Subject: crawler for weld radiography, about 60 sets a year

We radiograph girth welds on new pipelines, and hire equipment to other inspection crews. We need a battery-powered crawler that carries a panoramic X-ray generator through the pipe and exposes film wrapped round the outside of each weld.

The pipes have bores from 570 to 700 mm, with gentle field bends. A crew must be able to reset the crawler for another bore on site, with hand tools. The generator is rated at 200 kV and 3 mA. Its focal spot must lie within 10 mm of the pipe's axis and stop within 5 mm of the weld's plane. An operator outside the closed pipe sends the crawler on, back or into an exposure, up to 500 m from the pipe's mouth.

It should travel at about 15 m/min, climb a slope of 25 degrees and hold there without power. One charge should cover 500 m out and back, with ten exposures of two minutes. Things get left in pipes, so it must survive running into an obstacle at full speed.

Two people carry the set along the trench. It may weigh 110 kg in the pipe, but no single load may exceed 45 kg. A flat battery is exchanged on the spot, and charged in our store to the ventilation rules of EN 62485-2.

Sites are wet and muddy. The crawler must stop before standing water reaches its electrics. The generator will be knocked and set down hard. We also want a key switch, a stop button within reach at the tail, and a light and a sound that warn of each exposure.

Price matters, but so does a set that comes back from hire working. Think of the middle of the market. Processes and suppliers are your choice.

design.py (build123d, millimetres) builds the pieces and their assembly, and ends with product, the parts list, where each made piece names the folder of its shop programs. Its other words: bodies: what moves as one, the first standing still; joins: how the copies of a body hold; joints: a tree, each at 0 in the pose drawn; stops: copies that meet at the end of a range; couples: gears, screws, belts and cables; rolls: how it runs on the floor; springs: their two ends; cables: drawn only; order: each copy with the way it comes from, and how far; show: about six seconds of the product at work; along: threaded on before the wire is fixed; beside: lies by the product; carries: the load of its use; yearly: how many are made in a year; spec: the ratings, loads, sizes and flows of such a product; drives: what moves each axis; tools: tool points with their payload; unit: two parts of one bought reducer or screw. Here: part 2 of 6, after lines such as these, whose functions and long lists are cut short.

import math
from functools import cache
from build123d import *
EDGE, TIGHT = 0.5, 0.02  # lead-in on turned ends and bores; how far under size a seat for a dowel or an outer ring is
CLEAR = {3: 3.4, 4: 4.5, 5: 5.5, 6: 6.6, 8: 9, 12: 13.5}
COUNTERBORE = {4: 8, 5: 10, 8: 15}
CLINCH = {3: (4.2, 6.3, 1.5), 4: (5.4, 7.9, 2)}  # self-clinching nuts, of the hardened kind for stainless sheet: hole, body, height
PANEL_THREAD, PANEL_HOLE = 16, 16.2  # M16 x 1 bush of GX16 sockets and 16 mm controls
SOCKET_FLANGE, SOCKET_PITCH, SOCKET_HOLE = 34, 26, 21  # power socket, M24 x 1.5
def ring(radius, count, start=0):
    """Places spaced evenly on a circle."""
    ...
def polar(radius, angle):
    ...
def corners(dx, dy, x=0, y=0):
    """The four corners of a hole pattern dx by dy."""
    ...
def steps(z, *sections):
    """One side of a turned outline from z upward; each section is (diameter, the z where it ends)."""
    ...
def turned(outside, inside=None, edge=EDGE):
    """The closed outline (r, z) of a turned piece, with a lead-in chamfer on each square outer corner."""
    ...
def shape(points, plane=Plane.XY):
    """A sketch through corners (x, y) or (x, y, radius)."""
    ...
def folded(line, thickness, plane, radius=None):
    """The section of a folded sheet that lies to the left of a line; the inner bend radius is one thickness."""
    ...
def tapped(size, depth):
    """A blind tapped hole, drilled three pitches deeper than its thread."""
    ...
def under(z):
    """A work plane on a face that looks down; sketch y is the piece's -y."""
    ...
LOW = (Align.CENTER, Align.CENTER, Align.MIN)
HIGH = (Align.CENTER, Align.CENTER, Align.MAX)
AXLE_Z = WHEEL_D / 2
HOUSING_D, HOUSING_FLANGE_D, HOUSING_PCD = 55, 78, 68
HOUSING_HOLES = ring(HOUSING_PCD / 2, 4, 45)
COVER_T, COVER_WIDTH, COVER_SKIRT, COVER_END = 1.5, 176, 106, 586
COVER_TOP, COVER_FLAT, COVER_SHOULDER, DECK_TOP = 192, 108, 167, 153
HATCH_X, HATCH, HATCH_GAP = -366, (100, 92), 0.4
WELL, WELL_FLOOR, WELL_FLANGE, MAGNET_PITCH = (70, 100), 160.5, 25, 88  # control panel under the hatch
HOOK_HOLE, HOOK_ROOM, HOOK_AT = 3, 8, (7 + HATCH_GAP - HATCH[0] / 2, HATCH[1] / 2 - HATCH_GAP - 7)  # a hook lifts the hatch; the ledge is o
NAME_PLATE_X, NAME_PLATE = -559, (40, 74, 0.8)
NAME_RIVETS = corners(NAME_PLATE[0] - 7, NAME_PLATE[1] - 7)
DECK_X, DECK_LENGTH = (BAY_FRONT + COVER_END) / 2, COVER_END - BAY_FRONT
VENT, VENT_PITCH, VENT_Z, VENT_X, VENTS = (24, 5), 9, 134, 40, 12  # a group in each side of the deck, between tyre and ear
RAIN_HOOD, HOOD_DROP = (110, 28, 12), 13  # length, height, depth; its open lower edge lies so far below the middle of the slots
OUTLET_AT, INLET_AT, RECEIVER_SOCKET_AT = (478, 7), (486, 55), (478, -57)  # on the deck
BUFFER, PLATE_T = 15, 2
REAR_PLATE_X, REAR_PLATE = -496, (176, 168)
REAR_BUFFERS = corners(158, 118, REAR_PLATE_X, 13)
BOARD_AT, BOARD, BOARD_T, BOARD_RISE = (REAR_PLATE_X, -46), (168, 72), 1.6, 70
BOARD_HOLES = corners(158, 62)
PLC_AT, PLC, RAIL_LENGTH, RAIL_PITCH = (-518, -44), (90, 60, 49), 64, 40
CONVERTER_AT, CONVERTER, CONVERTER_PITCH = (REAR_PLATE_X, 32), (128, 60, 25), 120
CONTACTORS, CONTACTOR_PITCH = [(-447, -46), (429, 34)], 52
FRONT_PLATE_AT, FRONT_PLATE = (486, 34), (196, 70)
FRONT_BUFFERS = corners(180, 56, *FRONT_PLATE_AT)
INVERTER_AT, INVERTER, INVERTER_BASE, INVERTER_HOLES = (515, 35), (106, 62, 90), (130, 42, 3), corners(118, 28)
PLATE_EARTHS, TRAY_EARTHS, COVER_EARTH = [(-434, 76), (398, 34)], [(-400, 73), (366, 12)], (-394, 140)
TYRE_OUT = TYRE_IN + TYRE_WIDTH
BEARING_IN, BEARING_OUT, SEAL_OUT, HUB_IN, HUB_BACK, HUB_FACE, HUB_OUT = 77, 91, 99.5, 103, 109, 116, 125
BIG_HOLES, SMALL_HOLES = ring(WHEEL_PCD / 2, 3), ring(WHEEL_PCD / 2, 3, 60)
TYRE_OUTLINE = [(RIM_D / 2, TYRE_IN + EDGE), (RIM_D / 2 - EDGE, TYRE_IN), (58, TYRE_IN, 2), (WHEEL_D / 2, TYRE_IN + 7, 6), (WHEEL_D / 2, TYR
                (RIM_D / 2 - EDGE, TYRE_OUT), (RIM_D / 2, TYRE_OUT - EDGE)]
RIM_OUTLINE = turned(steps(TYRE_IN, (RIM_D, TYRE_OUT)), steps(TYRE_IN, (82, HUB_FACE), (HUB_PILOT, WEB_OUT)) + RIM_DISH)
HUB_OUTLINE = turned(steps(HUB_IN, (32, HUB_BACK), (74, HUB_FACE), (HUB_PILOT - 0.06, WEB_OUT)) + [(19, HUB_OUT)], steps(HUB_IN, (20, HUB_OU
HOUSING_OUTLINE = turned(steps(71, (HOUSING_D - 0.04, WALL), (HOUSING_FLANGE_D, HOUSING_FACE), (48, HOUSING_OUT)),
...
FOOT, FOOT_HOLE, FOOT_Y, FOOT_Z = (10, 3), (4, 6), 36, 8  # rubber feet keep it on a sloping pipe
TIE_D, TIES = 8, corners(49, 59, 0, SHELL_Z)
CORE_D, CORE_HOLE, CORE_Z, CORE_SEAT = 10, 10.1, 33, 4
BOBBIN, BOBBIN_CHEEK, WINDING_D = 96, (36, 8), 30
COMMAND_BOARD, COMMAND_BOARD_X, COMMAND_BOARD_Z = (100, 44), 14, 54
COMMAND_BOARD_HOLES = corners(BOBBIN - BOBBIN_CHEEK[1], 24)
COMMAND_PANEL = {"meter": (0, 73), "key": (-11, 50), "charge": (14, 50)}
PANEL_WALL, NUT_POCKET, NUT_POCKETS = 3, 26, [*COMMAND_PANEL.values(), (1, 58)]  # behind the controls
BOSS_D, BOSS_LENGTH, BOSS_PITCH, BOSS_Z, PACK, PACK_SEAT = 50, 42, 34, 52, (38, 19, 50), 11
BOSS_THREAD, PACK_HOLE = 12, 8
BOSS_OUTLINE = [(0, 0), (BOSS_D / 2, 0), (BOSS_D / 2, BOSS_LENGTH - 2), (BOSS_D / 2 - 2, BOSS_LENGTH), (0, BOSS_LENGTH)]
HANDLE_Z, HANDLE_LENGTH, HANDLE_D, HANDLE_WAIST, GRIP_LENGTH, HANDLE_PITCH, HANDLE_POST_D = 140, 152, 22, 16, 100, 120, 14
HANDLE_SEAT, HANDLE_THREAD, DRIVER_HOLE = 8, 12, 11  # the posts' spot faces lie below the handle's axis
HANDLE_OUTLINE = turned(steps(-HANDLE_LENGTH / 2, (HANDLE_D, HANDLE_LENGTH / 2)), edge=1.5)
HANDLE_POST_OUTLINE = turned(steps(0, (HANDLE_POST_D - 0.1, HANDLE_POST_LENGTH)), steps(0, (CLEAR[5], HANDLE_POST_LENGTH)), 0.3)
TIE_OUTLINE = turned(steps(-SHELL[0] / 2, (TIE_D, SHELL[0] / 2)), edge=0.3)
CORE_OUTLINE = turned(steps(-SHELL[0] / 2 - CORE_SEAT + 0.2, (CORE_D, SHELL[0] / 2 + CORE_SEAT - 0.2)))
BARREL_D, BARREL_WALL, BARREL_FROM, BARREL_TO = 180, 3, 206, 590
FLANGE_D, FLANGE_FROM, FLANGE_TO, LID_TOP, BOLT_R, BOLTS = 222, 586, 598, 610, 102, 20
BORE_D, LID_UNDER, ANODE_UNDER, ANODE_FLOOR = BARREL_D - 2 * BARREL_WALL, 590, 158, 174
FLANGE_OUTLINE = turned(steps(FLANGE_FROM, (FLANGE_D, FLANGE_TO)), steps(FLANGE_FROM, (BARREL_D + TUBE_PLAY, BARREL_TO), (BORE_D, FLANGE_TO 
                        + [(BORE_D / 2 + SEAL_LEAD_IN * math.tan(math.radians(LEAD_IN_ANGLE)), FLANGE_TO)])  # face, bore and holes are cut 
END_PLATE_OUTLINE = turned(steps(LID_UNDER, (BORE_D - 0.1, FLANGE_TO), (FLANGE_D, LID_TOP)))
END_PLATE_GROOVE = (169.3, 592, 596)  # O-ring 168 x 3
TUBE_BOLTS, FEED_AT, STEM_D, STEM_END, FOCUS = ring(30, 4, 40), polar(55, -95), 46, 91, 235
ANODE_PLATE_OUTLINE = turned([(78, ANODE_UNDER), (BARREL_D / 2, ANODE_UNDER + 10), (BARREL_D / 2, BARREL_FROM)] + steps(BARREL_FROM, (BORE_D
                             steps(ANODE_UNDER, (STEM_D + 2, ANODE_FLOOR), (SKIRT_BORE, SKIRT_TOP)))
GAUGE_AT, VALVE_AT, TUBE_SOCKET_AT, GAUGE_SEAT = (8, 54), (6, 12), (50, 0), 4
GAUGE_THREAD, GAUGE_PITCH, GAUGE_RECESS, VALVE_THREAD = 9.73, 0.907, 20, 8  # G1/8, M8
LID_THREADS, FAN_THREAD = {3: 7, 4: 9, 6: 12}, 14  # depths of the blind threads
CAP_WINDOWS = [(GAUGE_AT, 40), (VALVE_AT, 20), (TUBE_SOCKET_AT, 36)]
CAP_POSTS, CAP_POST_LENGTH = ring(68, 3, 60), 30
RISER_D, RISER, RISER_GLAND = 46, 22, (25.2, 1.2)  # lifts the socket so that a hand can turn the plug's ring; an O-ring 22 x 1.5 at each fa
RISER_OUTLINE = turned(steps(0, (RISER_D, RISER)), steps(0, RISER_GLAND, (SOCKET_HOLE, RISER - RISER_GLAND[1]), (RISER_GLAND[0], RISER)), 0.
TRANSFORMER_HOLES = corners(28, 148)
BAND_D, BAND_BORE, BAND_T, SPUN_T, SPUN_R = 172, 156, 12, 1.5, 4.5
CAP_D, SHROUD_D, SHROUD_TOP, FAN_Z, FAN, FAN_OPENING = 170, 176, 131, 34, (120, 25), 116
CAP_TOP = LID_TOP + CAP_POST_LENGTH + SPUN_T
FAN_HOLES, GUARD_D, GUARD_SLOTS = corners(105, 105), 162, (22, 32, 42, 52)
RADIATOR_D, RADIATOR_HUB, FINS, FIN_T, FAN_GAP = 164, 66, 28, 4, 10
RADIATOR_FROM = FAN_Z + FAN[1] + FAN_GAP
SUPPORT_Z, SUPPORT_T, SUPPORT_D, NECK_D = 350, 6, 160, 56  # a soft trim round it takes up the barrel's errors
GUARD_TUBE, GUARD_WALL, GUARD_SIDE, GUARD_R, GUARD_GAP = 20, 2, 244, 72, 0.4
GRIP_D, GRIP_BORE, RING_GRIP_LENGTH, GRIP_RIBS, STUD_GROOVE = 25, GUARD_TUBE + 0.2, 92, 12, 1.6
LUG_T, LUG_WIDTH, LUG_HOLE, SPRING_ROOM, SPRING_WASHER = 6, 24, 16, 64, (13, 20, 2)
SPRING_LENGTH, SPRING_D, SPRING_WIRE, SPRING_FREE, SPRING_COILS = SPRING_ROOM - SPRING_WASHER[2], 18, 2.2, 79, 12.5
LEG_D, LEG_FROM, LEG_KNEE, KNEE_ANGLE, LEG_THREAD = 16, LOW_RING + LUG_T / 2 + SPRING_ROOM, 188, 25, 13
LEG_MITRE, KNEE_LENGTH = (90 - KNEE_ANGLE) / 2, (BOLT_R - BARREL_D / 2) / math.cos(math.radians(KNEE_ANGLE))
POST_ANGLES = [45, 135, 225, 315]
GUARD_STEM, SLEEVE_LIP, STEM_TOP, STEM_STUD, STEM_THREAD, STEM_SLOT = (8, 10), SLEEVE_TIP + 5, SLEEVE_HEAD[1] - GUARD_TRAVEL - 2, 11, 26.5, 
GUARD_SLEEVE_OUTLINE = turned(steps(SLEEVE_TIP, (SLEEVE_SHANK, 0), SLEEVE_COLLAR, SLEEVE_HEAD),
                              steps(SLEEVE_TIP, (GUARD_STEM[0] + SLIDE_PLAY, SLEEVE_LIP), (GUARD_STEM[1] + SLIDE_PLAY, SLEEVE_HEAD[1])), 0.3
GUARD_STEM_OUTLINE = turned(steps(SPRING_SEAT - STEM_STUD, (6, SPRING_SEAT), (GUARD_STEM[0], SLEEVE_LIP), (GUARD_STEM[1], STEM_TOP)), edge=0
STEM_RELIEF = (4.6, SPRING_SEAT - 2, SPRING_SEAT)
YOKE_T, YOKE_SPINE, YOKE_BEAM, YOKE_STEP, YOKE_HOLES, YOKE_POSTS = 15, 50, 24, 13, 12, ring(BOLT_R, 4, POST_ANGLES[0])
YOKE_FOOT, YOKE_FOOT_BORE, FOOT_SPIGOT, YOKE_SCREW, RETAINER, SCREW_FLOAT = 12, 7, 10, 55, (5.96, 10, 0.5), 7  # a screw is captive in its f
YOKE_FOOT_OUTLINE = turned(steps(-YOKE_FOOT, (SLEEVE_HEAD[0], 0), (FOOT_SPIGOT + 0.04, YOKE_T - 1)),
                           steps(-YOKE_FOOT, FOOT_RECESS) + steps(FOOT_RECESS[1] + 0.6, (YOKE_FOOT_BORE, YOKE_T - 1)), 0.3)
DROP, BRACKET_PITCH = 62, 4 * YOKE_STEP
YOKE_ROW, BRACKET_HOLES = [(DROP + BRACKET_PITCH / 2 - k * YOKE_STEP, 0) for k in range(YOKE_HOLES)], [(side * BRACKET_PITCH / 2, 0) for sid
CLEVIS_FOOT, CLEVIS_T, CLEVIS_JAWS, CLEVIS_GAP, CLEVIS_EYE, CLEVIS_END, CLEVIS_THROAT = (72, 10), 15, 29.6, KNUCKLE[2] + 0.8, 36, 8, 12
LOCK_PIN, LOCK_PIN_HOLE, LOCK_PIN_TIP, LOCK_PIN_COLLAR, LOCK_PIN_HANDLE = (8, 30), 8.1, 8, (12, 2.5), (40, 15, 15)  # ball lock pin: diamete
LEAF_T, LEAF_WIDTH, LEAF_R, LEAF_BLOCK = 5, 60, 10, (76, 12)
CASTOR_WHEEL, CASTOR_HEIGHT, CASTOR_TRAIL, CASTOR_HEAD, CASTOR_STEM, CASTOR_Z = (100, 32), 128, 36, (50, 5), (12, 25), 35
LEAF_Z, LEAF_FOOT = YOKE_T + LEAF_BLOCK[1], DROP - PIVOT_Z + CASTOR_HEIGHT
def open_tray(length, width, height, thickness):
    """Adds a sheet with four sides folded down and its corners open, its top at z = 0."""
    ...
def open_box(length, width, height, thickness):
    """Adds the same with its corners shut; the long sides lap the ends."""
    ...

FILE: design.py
@cache
def make_well_side():  # shuts the well, so that no finger gets past it to the terminals
    half, floor, top = WELL[0] / 2 - COVER_T, WELL_FLOOR + COVER_T, COVER_TOP - COVER_T
    with BuildPart() as side:
        extrude(shape([(-half, floor, COVER_T), (half, floor, COVER_T), (half, top), (-half, top)]), COVER_T)
    return side.part


def make_hatch():
    length, width = (size - 2 * HATCH_GAP for size in HATCH)
    with BuildPart() as hatch:
        with BuildSketch():
            RectangleRounded(length, width, 1.2)
            with Locations(HOOK_AT):
                Circle(HOOK_HOLE / 2, mode=Mode.SUBTRACT)
        extrude(amount=COVER_T)
    return hatch.part


def make_name_plate():
    with BuildPart() as plate:
        with BuildSketch():
            RectangleRounded(*NAME_PLATE[:2], 2)
            with Locations(*NAME_RIVETS):
                Circle(2.1 / 2, mode=Mode.SUBTRACT)
        extrude(amount=NAME_PLATE[2])
    return plate.part


DECK_SOCKETS = [(x - DECK_X, y) for x, y in (OUTLET_AT, INLET_AT)]
DECK_SOCKET_SCREWS = [p for place in DECK_SOCKETS for p in corners(SOCKET_PITCH, SOCKET_PITCH, *place)]


def make_deck():
    with BuildPart() as deck:
        open_box(DECK_LENGTH, COVER_WIDTH, DECK_TOP - COVER_SKIRT, COVER_T)
        with Locations(*DECK_SOCKETS):
            Hole(SOCKET_HOLE / 2)
        with Locations(*DECK_SOCKET_SCREWS):
            Hole(CLINCH[3][0] / 2)
        with Locations((RECEIVER_SOCKET_AT[0] - DECK_X, RECEIVER_SOCKET_AT[1])):
            Hole(PANEL_HOLE / 2)
        with BuildSketch(Plane.XZ.offset(-COVER_WIDTH / 2)):
            with Locations((VENT_X, VENT_Z - DECK_TOP)):
                with GridLocations(VENT_PITCH, 1, VENTS, 1):
                    SlotOverall(*VENT, rotation=90)
        extrude(amount=COVER_WIDTH, mode=Mode.SUBTRACT)  # through both sides
    return deck.part


@cache
def make_rain_hood():  # half a box, open at its lower edge; z points out of the wall, and y down
    length, height, depth = RAIN_HOOD
    with BuildPart() as hood:
        open_box(length, 2 * height, depth, COVER_T)
        split(bisect_by=Plane.XZ, keep=Keep.TOP)
    return hood.part


def pair(at, pitch):
    return [(at[0], at[1] - pitch / 2), (at[0], at[1] + pitch / 2)]


BOARD_POSTS = [(BOARD_AT[0] + x, BOARD_AT[1] + y) for x, y in BOARD_HOLES]
CONVERTER_SCREWS = [(CONVERTER_AT[0] + side * CONVERTER_PITCH / 2, CONVERTER_AT[1]) for side in (-1, 1)]
RAIL_SCREWS = pair(PLC_AT, RAIL_PITCH)
REAR_FLANGES = pair(CONTACTORS[0], CONTACTOR_PITCH)
FRONT_FLANGES = pair(CONTACTORS[1], CONTACTOR_PITCH) + [(INVERTER_AT[0] + x, INVERTER_AT[1] + y) for x, y in INVERTER_HOLES]
REAR_NUTS, FRONT_NUTS = RAIL_SCREWS + CONVERTER_SCREWS + REAR_FLANGES + PLATE_EARTHS[:1], FRONT_FLANGES + PLATE_EARTHS[1:]


def mounting_plate(middle, size, plain, nuts):
    with BuildPart() as plate:
        with BuildSketch():
            with Locations(middle):
                RectangleRounded(*size, 5)
        extrude(amount=PLATE_T)
        with Locations(*plain):
            Hole(CLEAR[4] / 2)
        with Locations(*nuts):
            Hole(CLINCH[4][0] / 2)
    return plate.part


def make_rear_plate():
    return mounting_plate((REAR_PLATE_X, 0), REAR_PLATE, REAR_BUFFERS + BOARD_POSTS, REAR_NUTS)


def make_front_plate():
    return mounting_plate(FRONT_PLATE_AT, FRONT_PLATE, FRONT_BUFFERS, FRONT_NUTS)


def bare_board(size, holes=(), hole=0):
    with BuildPart() as board:
        with BuildSketch():
            Rectangle(*size)
            for place in holes:
                with Locations(place):
                    Circle(hole / 2, mode=Mode.SUBTRACT)
        extrude(amount=BOARD_T)
    return board.part


def make_drive_board():
    return bare_board(BOARD, BOARD_HOLES, 4.3)


def make_receiver_board():
    return bare_board(RECEIVER_BOARD)


def make_command_board():
    return bare_board(COMMAND_BOARD, COMMAND_BOARD_HOLES, 3.2)


# ================================================================ wheel stations
def groove(diameter, z0, z1, open_to):
    """The section of a groove whose floor has that diameter."""
    return shape([(diameter / 2, z0), (open_to / 2, z0), (open_to / 2, z1), (diameter / 2, z1)], Plane.XZ)


@cache
def make_tyre():
    with BuildPart() as tyre:
        revolve(shape(TYRE_OUTLINE, Plane.XZ))
    return tyre.part


@cache
def make_rim():
    with BuildPart() as rim:
        revolve(shape(RIM_OUTLINE, Plane.XZ))
        with Locations(*BIG_HOLES):
            Hole(CLEAR[5] / 2, TYRE_OUT)
        with Locations(*SMALL_HOLES):
            Hole(CLEAR[4] / 2, TYRE_OUT)
    return rim.part


HUB_KEYWAY = 12.8  # from the axis


@cache
def make_hub():
    with BuildPart() as hub:
        revolve(shape(HUB_OUTLINE, Plane.XZ))
        with Locations(*BIG_HOLES):
            Hole(5 / 2, HUB_OUT)
        with Locations(*SMALL_HOLES):
            Hole(4 / 2, HUB_OUT)
        Box(HUB_KEYWAY, HUB_KEY[1], HUB_OUT, align=(Align.MIN, Align.CENTER, Align.MIN), mode=Mode.SUBTRACT)
    return hub.part


@cache
def make_bearing_housing():
    with BuildPart() as housing:
        revolve(shape(HOUSING_OUTLINE, Plane.XZ))
        revolve(groove(*HOUSING_GROOVE, 40), mode=Mode.SUBTRACT)
        with Locations(*HOUSING_HOLES):
            Hole(CLEAR[5] / 2, TYRE_OUT)
    return housing.part


@cache
def make_nut_ring(bore=HOUSING_D):  # welded to the wall, then bored in line with the one opposite
    with BuildPart() as nut_ring:
        with BuildSketch():
            Circle(HOUSING_FLANGE_D / 2)
            Circle(bore / 2, mode=Mode.SUBTRACT)
        extrude(amount=NUT_RING_T)
        with Locations(*HOUSING_HOLES):
            Hole(5 / 2)
    return nut_ring.part


@cache
def make_seal_sleeve():
    with BuildPart() as sleeve:
        revolve(shape(SLEEVE_OUTLINE, Plane.XZ))
    return sleeve.part


@cache
def make_half_shaft():
    with BuildPart() as shaft:
        revolve(shape(HALF_SHAFT_OUTLINE, Plane.XZ))
        with BuildSketch():
            Circle(SHAFT_D)
            RegularPolygon((HEX - HEX_PLAY) / 2, 6, major_radius=False, mode=Mode.SUBTRACT)
        extrude(amount=HEX_END, mode=Mode.SUBTRACT)
        with BuildSketch(Plane.YZ.offset(10 - HUB_KEY_DEPTH)):
            with Locations((0, HUB_KEY_Z)):
                SlotOverall(*HUB_KEY, rotation=90)
        extrude(amount=HUB_KEY[1], mode=Mode.SUBTRACT)
        with Locations((0, 0, SHAFT_END)):
            tapped(8, END_THREAD)
    return shaft.part


def make_front_axle():
    with BuildPart() as axle:
        revolve(shape(FRONT_AXLE_OUTLINE, Plane.XZ))
        with BuildSketch(Plane.YZ.offset(10 - HUB_KEY_DEPTH)):
            for z, length in FRONT_KEYWAYS:
                with Locations((0, z)):
                    SlotOverall(length, HUB_KEY[1], rotation=90)
        extrude(amount=HUB_KEY[1], mode=Mode.SUBTRACT)
        with Locations(Plane.XY.offset(FRONT_END), under(-FRONT_END)):
            tapped(8, END_THREAD)
    return axle.part


@cache
def make_axle_cup():
    with BuildPart() as cup:
        revolve(shape(AXLE_CUP_OUTLINE, Plane.XZ))
    return cup.part


# ================================================================ worm gear and differential
def gear(module, teeth, plane):
    """An involute outline of 20 degrees, with a tooth on +x."""
    pitch, pressure = module * teeth / 2, math.radians(20)
    base, tip, root = pitch * math.cos(pressure), pitch + module, pitch - 1.25 * module
    involute = lambda r: math.tan(math.acos(base / r)) - math.acos(base / r)
    half = lambda r: math.degrees(math.pi / 2 / teeth - BACKLASH / 2 / pitch + involute(pitch) - involute(max(r, base)))
    start = max(base, root)
    flank, edges = [start, start + 0.35 * (tip - start), tip], []
    for k in range(teeth):
        at, following = 360 * k / teeth, 360 * (k + 1) / teeth
        for side in (-1, 1):
            edges.append(Edge.make_three_point_arc(*[polar(r, at + side * half(r)) for r in flank]))
            if start > root:
                edges.append(Edge.make_line(polar(root, at + side * half(root)), polar(start, at + side * half(root))))
        edges.append(Edge.make_three_point_arc(polar(tip, at - half(tip)), polar(tip, at), polar(tip, at + half(tip))))
        edges.append(Edge.make_line(polar(root, at + half(root)), polar(root, following - half(root))))
    face = Face(Wire(edges))
    return plane * (face if face.normal_at().Z > 0 else -face)


@cache
def make_sun():
    with BuildPart() as sun:
        extrude(gear(DIFF_MODULE, SUN_TEETH, Plane.XY.offset(SUN_FROM)), SUN_TO - SUN_FROM)
        with Locations((0, 0, PLAY)):
            Cylinder(SUN_OUTLINE[0][0], SUN_FROM - PLAY, align=LOW)
        with BuildSketch():
            RegularPolygon(HEX / 2, 6, major_radius=False)
        extrude(amount=SUN_TO, mode=Mode.SUBTRACT)
        with Locations((0, 0, SUN_TO)):  # lead-in for the half shaft
            Cone(0, SUN_MOUTH / 2, SUN_MOUTH / 2, align=HIGH, mode=Mode.SUBTRACT)
    return sun.part


@cache
def make_planet():
    with BuildPart() as planet:
        revolve(shape(PLANET_OUTLINE, Plane.XZ))
        with BuildSketch(Plane.XY.offset(PLANET_FROM)):
            Circle(PLANET_TIP)
            add(gear(DIFF_MODULE, PLANET_TEETH, Plane.XY), mode=Mode.SUBTRACT)
        extrude(amount=SUN_TO - PLANET_FROM, mode=Mode.SUBTRACT)
    return planet.part


def make_differential_case():
    with BuildPart() as case:
        revolve(shape(CASE_OUTLINE, Plane.XZ))
        with Locations(Plane.XY.offset(CASE_FACE)):
            with Locations(*PLANET_HOLES):
                CounterBoreHole(PLANET_PIN / 2, PLANET_TIP / 2 + 0.5, 2 * CASE_FACE, CASE_FACE - CASE_BACK)
            with Locations(*CASE_BOLTS):
                tapped(5, CASE_THREAD)
            with Locations(*CASE_DOWELS):
                Hole((DOWEL - TIGHT) / 2, DOWEL_DEPTH)
    return case.part


def make_differential_lid():
    with BuildPart() as lid:
        revolve(shape(LID_OUTLINE, Plane.XZ))
        with Locations(*PLANET_HOLES):
            Hole(PLANET_PIN / 2, WHEEL_FROM)
        with Locations(*CASE_BOLTS):
            Hole(CLEAR[5] / 2, WHEEL_FROM)
        with Locations(*CASE_DOWELS):
            Hole(DOWEL / 2, WHEEL_FROM)
    return lid.part


def stepped_bore(start, bores, seats):
    """The section of a stepped bore along z; the steps whose numbers are in seats have a lead-in."""
    points = [(0, start)]
    for k, (diameter, end) in enumerate(bores):
        points += [(diameter / 2 + EDGE, start), (diameter / 2, start + EDGE)] if k in seats else [(diameter / 2, start)]
        points.append((diameter / 2, end))
        start = end
    return shape(points + [(0, start)], Plane.XZ)


def make_gearbox():
    (x0, x1), (y0, y1), (z0, z1) = GEARBOX_X, GEARBOX_Y, GEARBOX_Z
    along_axle, along_worm = Plane((0, 0, 0), (1, 0, 0), (0, 1, 0)), Plane((0, WORM_Y, CENTRES), (0, 1, 0), (1, 0, 0))
    with BuildPart() as gearbox:
        extrude(shape([(y0, z0), (y1, z0), (y1, z1), (GEARBOX_STEP[0], z1), GEARBOX_STEP, (y0, GEARBOX_STEP[1])], Plane.YZ.offset(x0)), x1 - x0)
        revolve(along_axle * stepped_bore(y0, GEARBOX_BORES, (0, 1, 3)), Axis.Y, mode=Mode.SUBTRACT)
        revolve(along_worm * stepped_bore(x0, WORM_BORES, (0, 2)), Axis(along_worm.origin, (1, 0, 0)), mode=Mode.SUBTRACT)
        with Locations(Plane.XZ.offset(-y0)):
            with Locations(*GEAR_COVER_HOLES):
                tapped(4, GEARBOX_THREAD)
        with Locations(Plane((x0, WORM_Y, CENTRES), (0, 1, 0), (-1, 0, 0))):
            with Locations(*ADAPTER_HOLES):
                tapped(5, GEARBOX_THREAD)
        with Locations(*[under(z0).location * Pos(x, -y) for x, y in GEARBOX_FEET]):
            tapped(6, FOOT_THREAD)
        with Locations((*FILLER_AT, z1)):
            Hole(FILLER / 2, z1 - CENTRES)
    return gearbox.part


def make_gearbox_cover():
    with BuildPart() as cover:
        revolve(shape(GEAR_COVER_OUTLINE, Plane.XZ))
        with Locations(*GEAR_COVER_HOLES):
            Hole(CLEAR[4] / 2, 50)
    return cover.part


ADAPTER_SINK, PILOT_DEPTH = 16, 3


def make_motor_adapter():
    with BuildPart() as adapter:
        with BuildSketch(Plane.XY.offset(MOTOR_FACE)):
            RectangleRounded(MOTOR_FLANGE, MOTOR_FLANGE, FLANGE_R)
        extrude(amount=GEARBOX_X[0] - MOTOR_FACE)
        with BuildSketch(Plane.XY.offset(GEARBOX_X[0])):  # spigot that clamps the bearing's outer ring
            Circle(ADAPTER_SPIGOT / 2)
        extrude(amount=ADAPTER_TIP - GEARBOX_X[0])
        with Locations(under(MOTOR_FACE)):
            CounterBoreHole(ADAPTER_BORE / 2, MOTOR_PILOT / 2, PILOT_DEPTH, ADAPTER_TIP - MOTOR_FACE)
            with Locations(*ADAPTER_HOLES):
                CounterBoreHole(CLEAR[5] / 2, COUNTERBORE[5] / 2, ADAPTER_SINK, ADAPTER_TIP - MOTOR_FACE)
            with Locations(*MOTOR_HOLES):
                tapped(5, MOTOR_THREAD)
        with Locations((0, 0, ADAPTER_TIP)):  # seat of the worm's seal
            Hole(WORM_SEAL[1] / 2, ADAPTER_TIP - ADAPTER_SEAL)
            Cone(WORM_SEAL[1] / 2, WORM_SEAL[1] / 2 + EDGE, EDGE, align=HIGH, mode=Mode.SUBTRACT)
    return adapter.part


def make_torque_arm():  # about the front axle
    bottom, outside = ARM_UNDER - AXLE_Z, GEARMOTOR_SIDE + ARM_T
    edge, end = bottom + 2 * ARM_T, ARM_AT[0] + ARM_TAB / 2
    with BuildPart() as arm:
        with BuildSketch(Plane.XZ.offset(-outside)):
            add(shape([(edge, edge, 8), (end, edge), (end, -8, 6), (GEARMOTOR_X[1] - 3, 5, 20), (-edge, -edge, 8), (edge, -edge, 8)]))
            Circle(GEARMOTOR_SHAFT / 2 + 2, mode=Mode.SUBTRACT)
            with Locations(*GEARMOTOR_HOLES):
                Circle(CLEAR[6] / 2, mode=Mode.SUBTRACT)
        extrude(amount=ARM_T)
        extrude(folded([(ARM_AT[1] - ARM_TAB / 2, bottom), (outside, bottom), (outside, edge + 1)], ARM_T, Plane.YZ.offset(ARM_AT[0])), ARM_TAB / 2, both=True)
        with Locations((*ARM_AT, bottom + ARM_T)):
            Hole(ARM_EYE / 2, ARM_T)
    return arm.part


# ================================================================ battery
@cache
def make_battery_hood():
    length, width, height = CASE
    with BuildPart() as hood:
        open_box(length, width, height, CASE_T)
        with Locations(*[Plane.YZ.offset(side * length / 2) for side in (-1, 1)]):
            with Locations((-PAN_SCREW_Y, PAN_SCREW_Z - height), (PAN_SCREW_Y, PAN_SCREW_Z - height)):
                Hole(CLEAR[4] / 2, 2 * CASE_T)
        with Locations(Plane.YZ.offset(length / 2)):
            with Locations((GROMMET_AT[0], GROMMET_AT[1] - height)):
                Hole(LEAD_HOLE / 2, 2 * CASE_T)
        for end, z in zip((1, -1), GAS_SLOTS_Z):  # air comes in low at the front and leaves high at the rear
            with BuildSketch(Plane.YZ.offset(end * length / 2)):
                with Locations((0, z - height)):
                    with GridLocations(VENT_PITCH, 1, GAS_SLOTS, 1):
                        SlotOverall(*VENT, rotation=90)
            extrude(amount=-end * CASE_T, mode=Mode.SUBTRACT)
    return hood.part


@cache
def make_battery_pan():
    with BuildPart() as pan:
        open_tray(*PAN, PAN_HEIGHT, PAN_T)  # its sides end 3.4 short of the hood's welded corners
        with Locations(Plane.YZ):
            with Locations((-PAN_SCREW_Y, -PAN_SCREW_Z), (PAN_SCREW_Y, -PAN_SCREW_Z)):
                Hole(CLINCH[4][0] / 2, CASE[0])  # the end flanges stand free, and spring to the hood
    return pan.part


def foam_strip(size):
    with BuildPart() as pad:
        Box(*size, FOAM_T, align=LOW)
    return pad.part


@cache
def make_top_pad():
    return foam_strip(TOP_PAD)


@cache
def make_side_pad():
    return foam_strip(SIDE_PAD)


@cache
def make_end_pad():
    return foam_strip(END_PAD)


@cache
def make_block_spacer():
    with BuildPart() as spacer:
        with BuildSketch():
            RectangleRounded(*BLOCK_SPACER[:2], 5)
        extrude(amount=BLOCK_SPACER[2])
    return spacer.part


@cache
def make_bail():
    half, drop = BAIL_SIZE[0] / 2, BAIL_SIZE[1]
    with BuildPart() as bail:
        with BuildLine(Plane.XZ) as path:
            FilletPolyline((-BAIL_TIP, 0), (-half, 0), (-half, -drop), (half, -drop), (half, 0), (BAIL_TIP, 0), radius=BAIL_R)
        with BuildSketch(Plane.YZ.offset(-BAIL_TIP)):
            Circle(BAIL_WIRE / 2)
        sweep(path=path.line)
    return bail.part


def clip_sections():
    """The plate with its visor, and the barrel with its tab."""
    crown, tip, top = BAIL_OUT + CLIP_R, BAIL_OUT + VISOR, CLIP_R + CLIP_WALL
    visor = [(0, CLIP_LEGS[0]), (0, CLIP_R), (tip, CLIP_R), (tip, top, 1), (CLIP_T, top + 2, 2), (CLIP_T, CLIP_LEGS[0], 0.8)]
    barrel = [(BAIL_OUT, top), (BAIL_OUT, CLIP_R), (crown, CLIP_R, CLIP_R), (crown, -CLIP_R, CLIP_R), (0, -CLIP_R), (0, -CLIP_LEGS[1]), (CLIP_T, -CLIP_LEGS[1], 0.8),
              (CLIP_T, -top, 1.5), (crown + CLIP_WALL, -top, top), (crown + CLIP_WALL, top)]
    return shape(visor, Plane.YZ), shape(barrel, Plane.YZ)


@cache
def make_right_clip():
    visor, barrel = clip_sections()
    with BuildPart() as clip:
        extrude(visor, CLIP_HALF, both=True)
        extrude(barrel, CLIP_HALF, dir=(-1, 0, 0))
    return clip.part


@cache
def make_left_clip():
    with BuildPart() as clip:
        add(make_right_clip())
        mirror(about=Plane.YZ, mode=Mode.REPLACE)
    return clip.part


@cache
def make_bail_plate():
    with BuildPart() as plate:
        with BuildSketch():
            RectangleRounded(*BAIL_PLATE[:2], 5)
        extrude(amount=BAIL_PLATE[2])
    return plate.part


def square_tube(width, height, wall, radius):
    with BuildSketch() as section:
        RectangleRounded(width, height, radius)
        Rectangle(width - 2 * wall, height - 2 * wall, mode=Mode.SUBTRACT)
    return section.sketch


@cache
def make_socket_box():
    with BuildPart() as box:
        extrude(square_tube(SOCKET_BOX, SOCKET_BOX, SOCKET_BOX_WALL, SOCKET_BOX_WALL), SOCKET_BOX_LENGTH)
    return box.part


SOCKET_SCREWS = corners(SOCKET_PITCH, SOCKET_PITCH)


@cache
def make_socket_plate():
    with BuildPart() as plate:
        with BuildSketch():
            RectangleRounded(SOCKET_BOX, SOCKET_BOX, SOCKET_BOX_WALL)
            Circle(SOCKET_HOLE / 2, mode=Mode.SUBTRACT)
        extrude(amount=SOCKET_PLATE_T)
        with Locations(*SOCKET_SCREWS):
            Hole(3 / 2)
    return plate.part

# ================================================================ mast, hitch and receiver
@cache
def make_post():
    with BuildPart() as post:
        extrude(square_tube(POST, POST, POST_WALL, POST_WALL), POST_LENGTH)
    return post.part


HEAD_FACE, HEAD_BORE_Y = POST / 2 - POST_HEAD[1], MAST_Y - HITCH_PLAY / 2
HEAD_WALL = HEAD_BORE_Y - (MAST + HITCH_PLAY) / 2 - HEAD_FACE


def post_head_outline():
    with BuildSketch() as outline:
        with Locations((0, HEAD_FACE + POST_HEAD[1] / 2)):
            RectangleRounded(*POST_HEAD[:2], POST_WALL)
    return outline.sketch


@cache
def make_post_head():
    with BuildPart() as head:
        extrude(post_head_outline(), POST_HEAD[2])
        with Locations((0, HEAD_BORE_Y)):
            Box(MAST + HITCH_PLAY, MAST + HITCH_PLAY, POST_HEAD[2], align=LOW, mode=Mode.SUBTRACT)
        with Locations(Plane.XZ.offset(-HEAD_FACE)):
            with Locations(*[(0, z) for z in POST_SCREWS]):
                Hole(4 / 2, HEAD_WALL + 1)
        with Locations(Plane.YZ.offset(POST / 2)):
            with Locations((HEAD_BORE_Y, POST_SCREWS[0])):
                Hole(POST_SIGHT / 2, POST / 2)
    return head.part


@cache
def make_post_stud():
    with BuildPart() as stud:
        revolve(shape(STUD_OUTLINE, Plane.XZ))
        revolve(groove(*STUD_RELIEF, 9), mode=Mode.SUBTRACT)
    return stud.part


def make_post_socket():
    side, height = POST_SOCKET
    with BuildPart() as socket:
        with BuildSketch():
            Rectangle(side, side)
            Rectangle(POST + POST_PLAY, POST + POST_PLAY, mode=Mode.SUBTRACT)
        extrude(amount=height)
    return socket.part


MAST_HOLE_Z = [MAST_FIRST_HOLE + k * MAST_STEP for k in range(MAST_HOLES)]


def make_mast():
    with BuildPart() as mast:
        extrude(square_tube(MAST, MAST, MAST_WALL, MAST_WALL), MAST_LENGTH)
        with Locations(Plane((-MAST / 2, 0, 0), (0, -1, 0), (-1, 0, 0))):
            with Locations(*[(0, z) for z in MAST_HOLE_Z]):
                CounterSinkHole(INDEX_HOLE / 2, INDEX_HOLE / 2 + MAST_HOLE_EDGE, MAST_WALL, 90)
    return mast.part


HITCH_SIDE = [(HITCH_X[0], 0), (HITCH_X[1], 0, 6), (HITCH_X[1], HITCH_HEIGHT, 6), (HITCH_X[0], HITCH_HEIGHT)]
PIN_SCREW_AT = (PIVOT_X, (HITCH_WIDTH + FORK_WIDTH) / 4)  # a set screw from below holds the knuckle's pin
FORK = [(FORK_X, -FORK_WIDTH / 2, FORK_R), (HITCH_X[1] + 12, -FORK_WIDTH / 2), (HITCH_X[1] + 12, FORK_WIDTH / 2), (FORK_X, FORK_WIDTH / 2, FORK_R)]


def make_hitch():
    with BuildPart() as hitch:
        extrude(shape(HITCH_SIDE, Plane.XZ), HITCH_WIDTH / 2, both=True)
        extrude(shape(FORK), HITCH_HEIGHT, mode=Mode.SUBTRACT)
        Box(MAST + HITCH_PLAY, MAST + HITCH_PLAY, HITCH_HEIGHT, align=LOW, mode=Mode.SUBTRACT)
        with Locations(Plane.XZ):
            with Locations((PIVOT_X, HITCH_HEIGHT / 2)):
                Hole(PIVOT_D / 2)
        with Locations(PIN_SCREW_AT):
            Hole(3 / 2, HITCH_HEIGHT / 2)
        with Locations(Plane.YZ.offset(HITCH_X[0])):
            with Locations((0, HITCH_HEIGHT / 2)):
                Hole(10 / 2, -HITCH_X[0])  # M10 x 1 for the index plunger
    return hitch.part


def knuckle_side():
    with BuildSketch() as side:
        Circle(KNUCKLE_R)
        Rectangle(KNUCKLE[0], KNUCKLE[2], align=(Align.MIN, Align.CENTER))
        fillet(side.vertices().filter_by_position(Axis.X, 1, KNUCKLE_R), 5)
        fillet(side.vertices().group_by(Axis.X)[-1], 1)
    return Plane.XZ * side.sketch


def make_knuckle():
    with BuildPart() as knuckle:
        extrude(knuckle_side(), KNUCKLE[1] / 2, both=True)
        with Locations(Plane.XZ):
            Hole(BUSH[0] / 2)
        with Locations((KNUCKLE_EYE, 0)):
            Hole(EYE_BUSH / 2)
    return knuckle.part


CRADLE_HOLES = pair((0, 0), CRADLE_PITCH)


def make_cradle():
    width, length, height = CRADLE
    with BuildPart() as cradle:
        extrude(folded([(-width / 2, height), (-width / 2, 0), (width / 2, 0), (width / 2, height)], CRADLE_T, Plane.XZ), length / 2, both=True)
        with Locations(*CRADLE_HOLES):
            Hole(CLEAR[4] / 2)
    return cradle.part


def receiver_section():
    """The extrusion, with a screw port in each corner, a pair of card guides and a rib for the cradle's screws."""
    width, _, height = RECEIVER
    inner, floor = width / 2 - RECEIVER_WALL, RECEIVER_FLOOR - height / 2
    with BuildSketch() as section:
        RectangleRounded(width, height, 3)
        add(shape([(-inner, floor), (inner, floor), (inner, height / 2 - RECEIVER_WALL), (-inner, height / 2 - RECEIVER_WALL)]), mode=Mode.SUBTRACT)
        with Locations(*[(x * 1.03, y * 1.06) for x, y in RECEIVER_PORTS]):
            RectangleRounded(7, 7, 2)
        with Locations(*corners(2 * inner, BOARD_T + 1.7, 0, RECEIVER_BOARD_Z + BOARD_T / 2)):
            Rectangle(4, 1.5)
        with Locations((0, (RECEIVER_RIB[1] - height) / 2)):
            Rectangle(*RECEIVER_RIB)
        with Locations((-RECEIVER_LINES[0], height / 2), (RECEIVER_LINES[0], height / 2)):
            Rectangle(RECEIVER_LINE[0], 2 * RECEIVER_LINE[1], mode=Mode.SUBTRACT)
        with Locations((-width / 2, RECEIVER_LINES[1]), (width / 2, RECEIVER_LINES[1])):
            Rectangle(2 * RECEIVER_LINE[1], RECEIVER_LINE[0], mode=Mode.SUBTRACT)
    return section.sketch


def make_receiver_case():
    width, length, height = RECEIVER
    with BuildPart() as case:
        extrude(Plane.XZ * receiver_section(), length / 2, both=True)
        with Locations(Plane.XZ.offset(length / 2), Plane((0, length / 2, 0), (1, 0, 0), (0, 1, 0))):
            with Locations(*RECEIVER_PORTS):
                tapped(3, PORT_THREAD)
        with Locations(Plane.YZ.offset(-width / 2)):
            for name, diameter in RECEIVER_HOLES.items():
                with Locations((RECEIVER_PANEL[name], PANEL_Z)):
                    Hole(diameter / 2, RECEIVER_WALL)
        with Locations(*[(x, y, -height / 2) for x, y in CRADLE_HOLES]):
            Hole(4 / 2, RECEIVER_RIB[1])
        with Locations(*[(x, y, height / 2) for x, y in PICK_UP_SCREWS]):
            CounterSinkHole(CLEAR[3] / 2, CAP_SINK / 2, RECEIVER_WALL, 90)
    return case.part


def cap_recess():
    with BuildSketch() as recess:
        RectangleRounded(RECEIVER[0] + 0.4, RECEIVER[2] + 0.4, 3.4)
    return recess.sketch


@cache
def make_receiver_cap():
    width, height, thickness = RECEIVER_CAP
    with BuildPart() as cap:
        with BuildSketch():
            RectangleRounded(width, height, CAP_R)
        extrude(amount=thickness)
        fillet(cap.edges().filter_by(Plane.XY), CAP_ROUND)
        extrude(cap_recess(), CAP_RECESS, mode=Mode.SUBTRACT)
        with Locations(*[(x, y, thickness) for x, y in RECEIVER_PORTS]):
            CounterSinkHole(CLEAR[3] / 2, CAP_SINK / 2, counter_sink_angle=90)
    return cap.part


# ================================================================ command unit
HANDLE_HOLES = [(side * HANDLE_PITCH / 2, 0) for side in (-1, 1)]


def make_command_shell():
    length, width, height = SHELL
    with BuildPart() as shell:
        extrude(Plane.YZ * square_tube(width, height, SHELL_WALL, SHELL_WALL), length / 2, both=True)
        with Locations(*[(x, y, height / 2) for x, y in HANDLE_HOLES]):
            Hole(CLEAR[5] / 2, SHELL_WALL)
        with Locations(*[(x, y, -height / 2) for x, y in HANDLE_HOLES]):
            Hole(DRIVER_HOLE / 2, SHELL_WALL)  # way for the driver
    return shell.part


def cheek_outline(inset=0):
    """An end plate, arched between its feet to stand on the pipe."""
    span, rise = CHEEK_ARCH
    arch = (span**2 / 4 + rise**2) / (2 * rise)
    with BuildSketch() as outline:
        add(shape([(inset - CHEEK_FOOT / 2, inset, 6), (CHEEK_FOOT / 2 - inset, inset, 6), (CHEEK_TOP / 2 - inset, CHEEK_HEIGHT - inset, 6), (inset - CHEEK_TOP / 2, CHEEK_HEIGHT - inset, 6)]))
        with Locations((0, rise - arch)):
            Circle(arch + inset, mode=Mode.SUBTRACT)
    return outline.sketch


CHEEK_RIM, FOOT_HOLES = 5, [(side * FOOT_Y, 0, FOOT_Z) for side in (-1, 1)]


def shell_seat():
    with BuildSketch() as seat:
        with Locations((0, SHELL_Z)):
            RectangleRounded(SHELL[1] + 0.4, SHELL[2] + 0.4, SHELL_WALL + 0.4)
    return seat.sketch


def cheek():
    """Adds what both end plates share: z = 0 faces the shell."""
    plate = extrude(cheek_outline(), CHEEK_T)
    fillet(plate.edges().filter_by(Plane.XY), CHEEK_ROUND)
    with Locations(*[Plane(place, (1, 0, 0), (0, -1, 0)) for place in FOOT_HOLES]):
        Hole(FOOT_HOLE[0] / 2, FOOT_HOLE[1])
    extrude(shell_seat(), SHELL_SEAT, mode=Mode.SUBTRACT)
    with Locations((0, CORE_Z, SHELL_SEAT)):
        Hole(CORE_HOLE / 2, CORE_SEAT)
    with Locations(*TIES):
        Hole(CLEAR[4] / 2)


def make_panel_cheek():
    with BuildPart() as plate:
        cheek()
        extrude(Plane.XY.offset(CHEEK_T) * cheek_outline(CHEEK_RIM), -CHEEK_RECESS, mode=Mode.SUBTRACT)
        with Locations(*COMMAND_PANEL.values()):
            Hole(PANEL_HOLE / 2)
        with Locations(*NUT_POCKETS):
            Hole(NUT_POCKET / 2, CHEEK_T - CHEEK_RECESS - PANEL_WALL)
    return plate.part


BOSS_HOLES = [(side * BOSS_PITCH / 2, BOSS_Z) for side in (-1, 1)]


def pack_room():
    with BuildSketch() as room:
        SlotOverall(PACK[0] + 0.6, PACK[1] + 0.6, rotation=90)
    return room.sketch


def make_battery_cheek():
    with BuildPart() as plate:
        cheek()
        with Locations(*[(x, y, CHEEK_T) for x, y in TIES]):
            Hole(COUNTERBORE[4] / 2, CHEEK_RECESS)
        extrude(Pos(0, BOSS_Z, CHEEK_T) * pack_room(), -PACK_SEAT, mode=Mode.SUBTRACT)
        with Locations((0, BOSS_Z)):
            Hole(PACK_HOLE / 2)  # for the pack's leads
        with Locations(*BOSS_HOLES):
            Hole(CLEAR[4] / 2)
    return plate.part


def make_battery_cap():
    with BuildPart() as cap:
        revolve(shape(BOSS_OUTLINE, Plane.XZ))
        extrude(pack_room(), PACK[2] - PACK_SEAT + 0.2, mode=Mode.SUBTRACT)
        with Locations(under(0)):
            with GridLocations(BOSS_PITCH, 1, 2, 1):
                tapped(4, BOSS_THREAD)
    return cap.part


def make_handle():
    with BuildPart() as handle:
        revolve(shape(HANDLE_OUTLINE, Plane.XZ))
        revolve(groove(HANDLE_WAIST, -GRIP_LENGTH / 2, GRIP_LENGTH / 2, HANDLE_D + 1), mode=Mode.SUBTRACT)
        for z, _ in HANDLE_HOLES:
            with BuildSketch(Plane.YZ.offset(HANDLE_SEAT)):
                with Locations((0, z)):
                    Circle(HANDLE_POST_D / 2)
            extrude(amount=HANDLE_D, mode=Mode.SUBTRACT)
            with Locations(Plane((HANDLE_SEAT, 0, z), (0, 0, 1), (1, 0, 0))):
                tapped(5, HANDLE_THREAD)
    return handle.part


def ribbed(bore, diameter, length, ribs, depth):
    """The section of a ribbed grip."""
    step, points = length / ribs, []
    for k in range(ribs):
        z = k * step - length / 2
        points += [(diameter / 2 - depth, z), (diameter / 2, z + 0.25 * step), (diameter / 2, z + 0.75 * step)]
    return shape([(bore / 2, -length / 2), *points, (diameter / 2 - depth, length / 2), (bore / 2, length / 2)], Plane.XZ)


def stud_grooves(diameter, depth, pull):
    """The section of the grooves that cut a grip's ribs into studs; their walls lie along the pull of the mould."""
    with BuildSketch() as grooves:
        with GridLocations(1, 0.28 * diameter, 1, 3):
            Rectangle(diameter, STUD_GROOVE)
        Circle(diameter / 2 - 0.9 * depth, mode=Mode.SUBTRACT)
    return Rot(0, 0, pull) * grooves.sketch


def make_handle_grip():
    with BuildPart() as grip:
        revolve(ribbed(HANDLE_WAIST, HANDLE_D + 1, GRIP_LENGTH, 8, 0.8))
        extrude(stud_grooves(HANDLE_D + 1, 0.8, 0), GRIP_LENGTH / 2, both=True, mode=Mode.SUBTRACT)
    return grip.part


@cache
def make_handle_post():
    with BuildPart() as post:
        revolve(shape(HANDLE_POST_OUTLINE, Plane.XZ))
    return post.part


TIE_THREAD = 12


@cache
def make_tie_bar():
    with BuildPart() as bar:
        revolve(shape(TIE_OUTLINE, Plane.XZ))
        with Locations(Plane.XY.offset(SHELL[0] / 2), under(-SHELL[0] / 2)):
            tapped(4, TIE_THREAD)
    return bar.part


def make_coil_core():
    with BuildPart() as core:
        revolve(shape(CORE_OUTLINE, Plane.XZ))
    return core.part


def make_bobbin():
    width, thickness = BOBBIN_CHEEK
    below, above = CORE_Z - (SHELL_Z - SHELL[2] / 2 + SHELL_WALL), COMMAND_BOARD_Z - CORE_Z
    with BuildPart() as bobbin:
        Cylinder(CORE_D / 2 + 2, BOBBIN, rotation=(0, 90, 0))
        with Locations(*[(side * (BOBBIN - thickness) / 2, 0, 0.2 - below) for side in (-1, 1)]):
            Box(thickness, width, below + above - 0.2, align=LOW)
        with Locations(Plane.YZ):
            Hole(CORE_D / 2 + 0.15)
        with Locations(*[(x, y, above) for x, y in COMMAND_BOARD_HOLES]):
            Hole(2.3 / 2, 10)  # for 2.9 tapping screws
    return bobbin.part


# ================================================================ generator
def make_barrel():
    with BuildPart() as barrel:
        with BuildSketch(Plane.XY.offset(BARREL_FROM)):
            Circle(BARREL_D / 2)
            Circle(BORE_D / 2, mode=Mode.SUBTRACT)
        extrude(amount=BARREL_TO - BARREL_FROM)
    return barrel.part


FLANGE_HOLES, SPRING_PLACES = ring(BOLT_R, BOLTS), [polar(BOLT_R, a) for a in POST_ANGLES]
TUBE_SOCKET_SCREWS = corners(SOCKET_PITCH, SOCKET_PITCH, *TUBE_SOCKET_AT)


def make_barrel_flange():
    with BuildPart() as flange:
        revolve(shape(FLANGE_OUTLINE, Plane.XZ))
        with Locations(*FLANGE_HOLES):
            Hole(5 / 2, LID_TOP)
    return flange.part


def make_anode_plate():
    with BuildPart() as plate:
        revolve(shape(ANODE_PLATE_OUTLINE, Plane.XZ))
        with Locations(*TUBE_BOLTS):
            Hole(CLEAR[5] / 2, LID_TOP)
        with Locations(FEED_AT):
            Hole(PANEL_THREAD / 2, LID_TOP)
    return plate.part


def make_end_plate():
    with BuildPart() as plate:
        revolve(shape(END_PLATE_OUTLINE, Plane.XZ))
        revolve(groove(*END_PLATE_GROOVE, BARREL_D), mode=Mode.SUBTRACT)
        with Locations(Plane.XY.offset(LID_TOP)):
            with Locations(*FLANGE_HOLES):
                Hole(CLEAR[5] / 2)
            with Locations(*SPRING_PLACES):
                Hole(6 / 2)
            with Locations(GAUGE_AT):
                CounterBoreHole(GAUGE_THREAD / 2, GAUGE_RECESS / 2, GAUGE_SEAT)
            with Locations(VALVE_AT):
                Hole(VALVE_THREAD / 2)
            with Locations(TUBE_SOCKET_AT):
                Hole(SOCKET_HOLE / 2)
            with Locations(*TUBE_SOCKET_SCREWS):
                tapped(3, LID_THREADS[3])
            with Locations(*CAP_POSTS):
                tapped(4, LID_THREADS[4])
        with Locations(under(LID_UNDER)):
            with Locations(*TRANSFORMER_HOLES):
                tapped(6, LID_THREADS[6])
    return plate.part


def make_socket_riser():
    with BuildPart() as riser:
        revolve(shape(RISER_OUTLINE, Plane.XZ))
        with Locations(*SOCKET_SCREWS):
            Hole(CLEAR[3] / 2, RISER)
    return riser.part


def cup(diameter, height):
    """The section of a spun cup, its bottom's outer face on z = 0."""
    return folded([(0, 0), (diameter / 2, 0), (diameter / 2, height)], SPUN_T, Plane.XZ, SPUN_R)


CAP_HEIGHT, SHROUD_HEIGHT = CAP_TOP - LID_TOP - BAND_T, SHROUD_TOP - FAN_Z + SPUN_T


def make_top_cap():
    with BuildPart() as cap:  # it is fitted upside down
        revolve(cup(CAP_D, CAP_HEIGHT))
        for (x, y), diameter in CAP_WINDOWS:
            with Locations((x, -y)):
                Hole(diameter / 2)
        with Locations(*[(x, -y) for x, y in CAP_POSTS]):
            Hole(CLEAR[4] / 2)
    return cap.part


def make_cap_band():
    with BuildPart() as band:
        with BuildSketch():
            Circle(BAND_D / 2)
            Circle(BAND_BORE / 2, mode=Mode.SUBTRACT)
        extrude(amount=BAND_T)
    return band.part


def make_shroud():
    with BuildPart() as shroud:
        revolve(cup(SHROUD_D, SHROUD_HEIGHT))
        Hole(FAN_OPENING / 2)
        with Locations(*FAN_HOLES):
            Hole(CLEAR[4] / 2)
    return shroud.part


def make_fan_guard():
    with BuildPart() as guard:
        with BuildSketch():
            Circle(GUARD_D / 2)
            for radius in GUARD_SLOTS:
                web = math.degrees(5.5 / radius)
                for start in POST_ANGLES:
                    SlotArc(Edge.make_circle(radius, start_angle=start + web, end_angle=start + 90 - web), 7, mode=Mode.SUBTRACT)
            with Locations(*FAN_HOLES):
                Circle(CLEAR[4] / 2, mode=Mode.SUBTRACT)
        extrude(amount=SPUN_T)
    return guard.part


def radiator_section():
    with BuildSketch() as section:
        Circle(RADIATOR_HUB / 2)
        with PolarLocations(RADIATOR_D / 4, FINS, POST_ANGLES[0]):
            SlotOverall(RADIATOR_D / 2, FIN_T)
        with Locations(*FAN_HOLES):
            Circle(5)
    return section.sketch


STEM_SCREW_SINK = 9
RADIATOR_OUTLINE = turned(steps(RADIATOR_FROM, (RADIATOR_D + 2, SHROUD_TOP)), steps(RADIATOR_FROM, (COUNTERBORE[8], RADIATOR_FROM + STEM_SCREW_SINK), (CLEAR[8], STEM_END))
                          + [(STEM_D / 2, STEM_END), (STEM_D / 2, SHROUD_TOP - EDGE), (STEM_D / 2 + EDGE, SHROUD_TOP)], 0)


def make_radiator():
    with BuildPart() as radiator:
        extrude(Plane.XY.offset(RADIATOR_FROM) * radiator_section(), SHROUD_TOP - RADIATOR_FROM)
        revolve(shape(RADIATOR_OUTLINE, Plane.XZ), mode=Mode.INTERSECT)
        with Locations(under(RADIATOR_FROM)):
            with Locations(*FAN_HOLES):
                tapped(4, FAN_THREAD)
    return radiator.part


def make_tube_support():
    with BuildPart() as support:
        with BuildSketch():
            Circle(SUPPORT_D / 2)
            Circle(NECK_D / 2 + 0.1, mode=Mode.SUBTRACT)
            with PolarLocations(53, 6):
                Circle(17, mode=Mode.SUBTRACT)
        extrude(amount=SUPPORT_T)
    return support.part


@cache
def make_leg():
    with BuildPart() as leg:  # +x points to the barrel
        Cylinder(LEG_D / 2, LEG_KNEE - LEG_FROM + LEG_D, align=LOW)
        split(bisect_by=Plane((0, 0, LEG_KNEE - LEG_FROM), z_dir=(math.tan(math.radians(LEG_MITRE)), 0, 1)), keep=Keep.BOTTOM)
        with Locations(under(0)):
            tapped(6, LEG_THREAD)
    return leg.part


@cache
def make_knee():
    with BuildPart() as knee:  # from the leg's mitre to the barrel
        Cylinder(LEG_D / 2, 4 * LEG_D)
        split(bisect_by=Plane((0, 0, 0), z_dir=(-math.tan(math.radians(LEG_MITRE)), 0, 1)), keep=Keep.TOP)
        split(bisect_by=Plane((0, 0, KNEE_LENGTH), z_dir=(math.tan(math.radians(KNEE_ANGLE)), 0, 1)), keep=Keep.BOTTOM)
    return knee.part


@cache
def make_guard_ring():  # its two ends are butt welded, under a grip
    half = GUARD_SIDE / 2
    with BuildPart() as guard:
        with BuildLine() as path:
            FilletPolyline((GUARD_GAP / 2, -half), (half, -half), (half, half), (-half, half), (-half, -half), (-GUARD_GAP / 2, -half), radius=GUARD_R)
        with BuildSketch(Plane.YZ.offset(GUARD_GAP / 2)):
            with Locations((-half, 0)):
                Circle(GUARD_TUBE / 2)
                Circle(GUARD_TUBE / 2 - GUARD_WALL, mode=Mode.SUBTRACT)
        sweep(path=path.line)
    return guard.part


@cache
def make_guard_lug():
    bend_centre = (GUARD_SIDE / 2 - GUARD_R) * math.sqrt(2) - BOLT_R
    with BuildPart() as lug:
        with BuildSketch():
            with Locations((GUARD_R / 2, 0)):
                SlotCenterToCenter(GUARD_R, LUG_WIDTH)
            with Locations((bend_centre, 0)):
                Circle(GUARD_R - GUARD_TUBE / 2, mode=Mode.INTERSECT)
            Circle(LUG_HOLE / 2, mode=Mode.SUBTRACT)
        extrude(amount=LUG_T / 2, both=True)
    return lug.part


@cache
def make_grip_shell():
    with BuildPart() as shell:  # half of a grip
        revolve(ribbed(GRIP_BORE, GRIP_D, RING_GRIP_LENGTH, GRIP_RIBS, 1.2), revolution_arc=180)
        extrude(stud_grooves(GRIP_D, 1.2, 90), RING_GRIP_LENGTH / 2, both=True, mode=Mode.SUBTRACT)
    return shell.part


@cache
def make_guard_spring():
    with BuildPart() as spring:
        Cylinder(SPRING_D / 2, SPRING_LENGTH, align=LOW)
        Hole(SPRING_D / 2 - SPRING_WIRE)
    return spring.part


@cache
def make_guard_sleeve():
    with BuildPart() as sleeve:
        revolve(shape(GUARD_SLEEVE_OUTLINE, Plane.XZ))
    return sleeve.part


@cache
def make_guard_stem():
    with BuildPart() as stem:
        revolve(shape(GUARD_STEM_OUTLINE, Plane.XZ))
        revolve(groove(*STEM_RELIEF, 7), mode=Mode.SUBTRACT)
        with Locations((0, 0, STEM_TOP)):
            tapped(6, STEM_THREAD)  # for a yoke's screw
            Box(GUARD_STEM[1], STEM_SLOT, STEM_SLOT, align=HIGH, mode=Mode.SUBTRACT)  # for the driver
    return stem.part


# ================================================================ the generator's brackets
@cache
def make_yoke():
    reach, top = YOKE_POSTS[0][0], YOKE_ROW[0][0] + YOKE_BEAM / 2
    with BuildPart() as yoke:
        with BuildSketch() as plate:
            add(shape([(-reach, -YOKE_SPINE / 2), (top, -YOKE_SPINE / 2, 8), (top, YOKE_SPINE / 2, 8), (-reach, YOKE_SPINE / 2)]))
            with GridLocations(2 * reach, 1, 2, 1):
                SlotCenterToCenter(2 * reach, YOKE_BEAM, rotation=90)
            fillet([corner for corner in plate.vertices() if abs(abs(corner.Y) - YOKE_SPINE / 2) < 0.01 and corner.X < top - 9], 6)
        extrude(amount=YOKE_T)
        with Locations(*YOKE_POSTS):
            Hole(FOOT_SPIGOT / 2)
        with Locations(*YOKE_ROW):
            Hole(8 / 2)
    return yoke.part


@cache
def make_yoke_foot():
    with BuildPart() as foot:
        revolve(shape(YOKE_FOOT_OUTLINE, Plane.XZ))
    return foot.part


def clevis_side():
    (length, foot), tip = CLEVIS_FOOT, CLEVIS_EYE + CLEVIS_END
    half = [(length / 2, 0), (length / 2, foot, 2), (CLEVIS_JAWS / 2, foot, 2), (CLEVIS_JAWS / 2, tip, 2), (CLEVIS_GAP / 2, tip, 1.5), (CLEVIS_GAP / 2, CLEVIS_EYE - CLEVIS_THROAT, 2)]
    return shape(half + [(-x, *rest) for x, *rest in half[::-1]], Plane.XZ)


def make_clevis():
    with BuildPart() as clevis:
        extrude(clevis_side(), CLEVIS_T / 2, both=True)
        with Locations(*BRACKET_HOLES):
            Hole(CLEAR[8] / 2)
        with Locations(Plane.YZ):
            with Locations((0, CLEVIS_EYE)):
                Hole(LOCK_PIN_HOLE / 2)
    return clevis.part


@cache
def make_leaf_block():
    with BuildPart() as block:
        Box(LEAF_BLOCK[0], LEAF_WIDTH, LEAF_BLOCK[1], align=LOW)
        with Locations(*BRACKET_HOLES):
            Hole(CLEAR[8] / 2)
    return block.part


def make_nose_leaf():
    line = [(LEAF_FOOT, CASTOR_Z + CASTOR_HEAD[0] / 2), (LEAF_FOOT, 0), (DROP + LEAF_BLOCK[0] / 2, 0)]
    with BuildPart() as leaf:
        extrude(folded(line, LEAF_T, Plane.XZ, LEAF_R), LEAF_WIDTH / 2, both=True)
        fillet(leaf.edges().filter_by(Axis.X).group_by(Axis.Z)[-1], 15)
        with Locations(*[(DROP + x, y, LEAF_T) for x, y in BRACKET_HOLES]):
            Hole(CLEAR[8] / 2, LEAF_T)
        with Locations(Plane.YZ.offset(LEAF_FOOT + LEAF_T)):
            with Locations((0, CASTOR_Z)):
                Hole(CLEAR[12] / 2, LEAF_T)
    return leaf.part
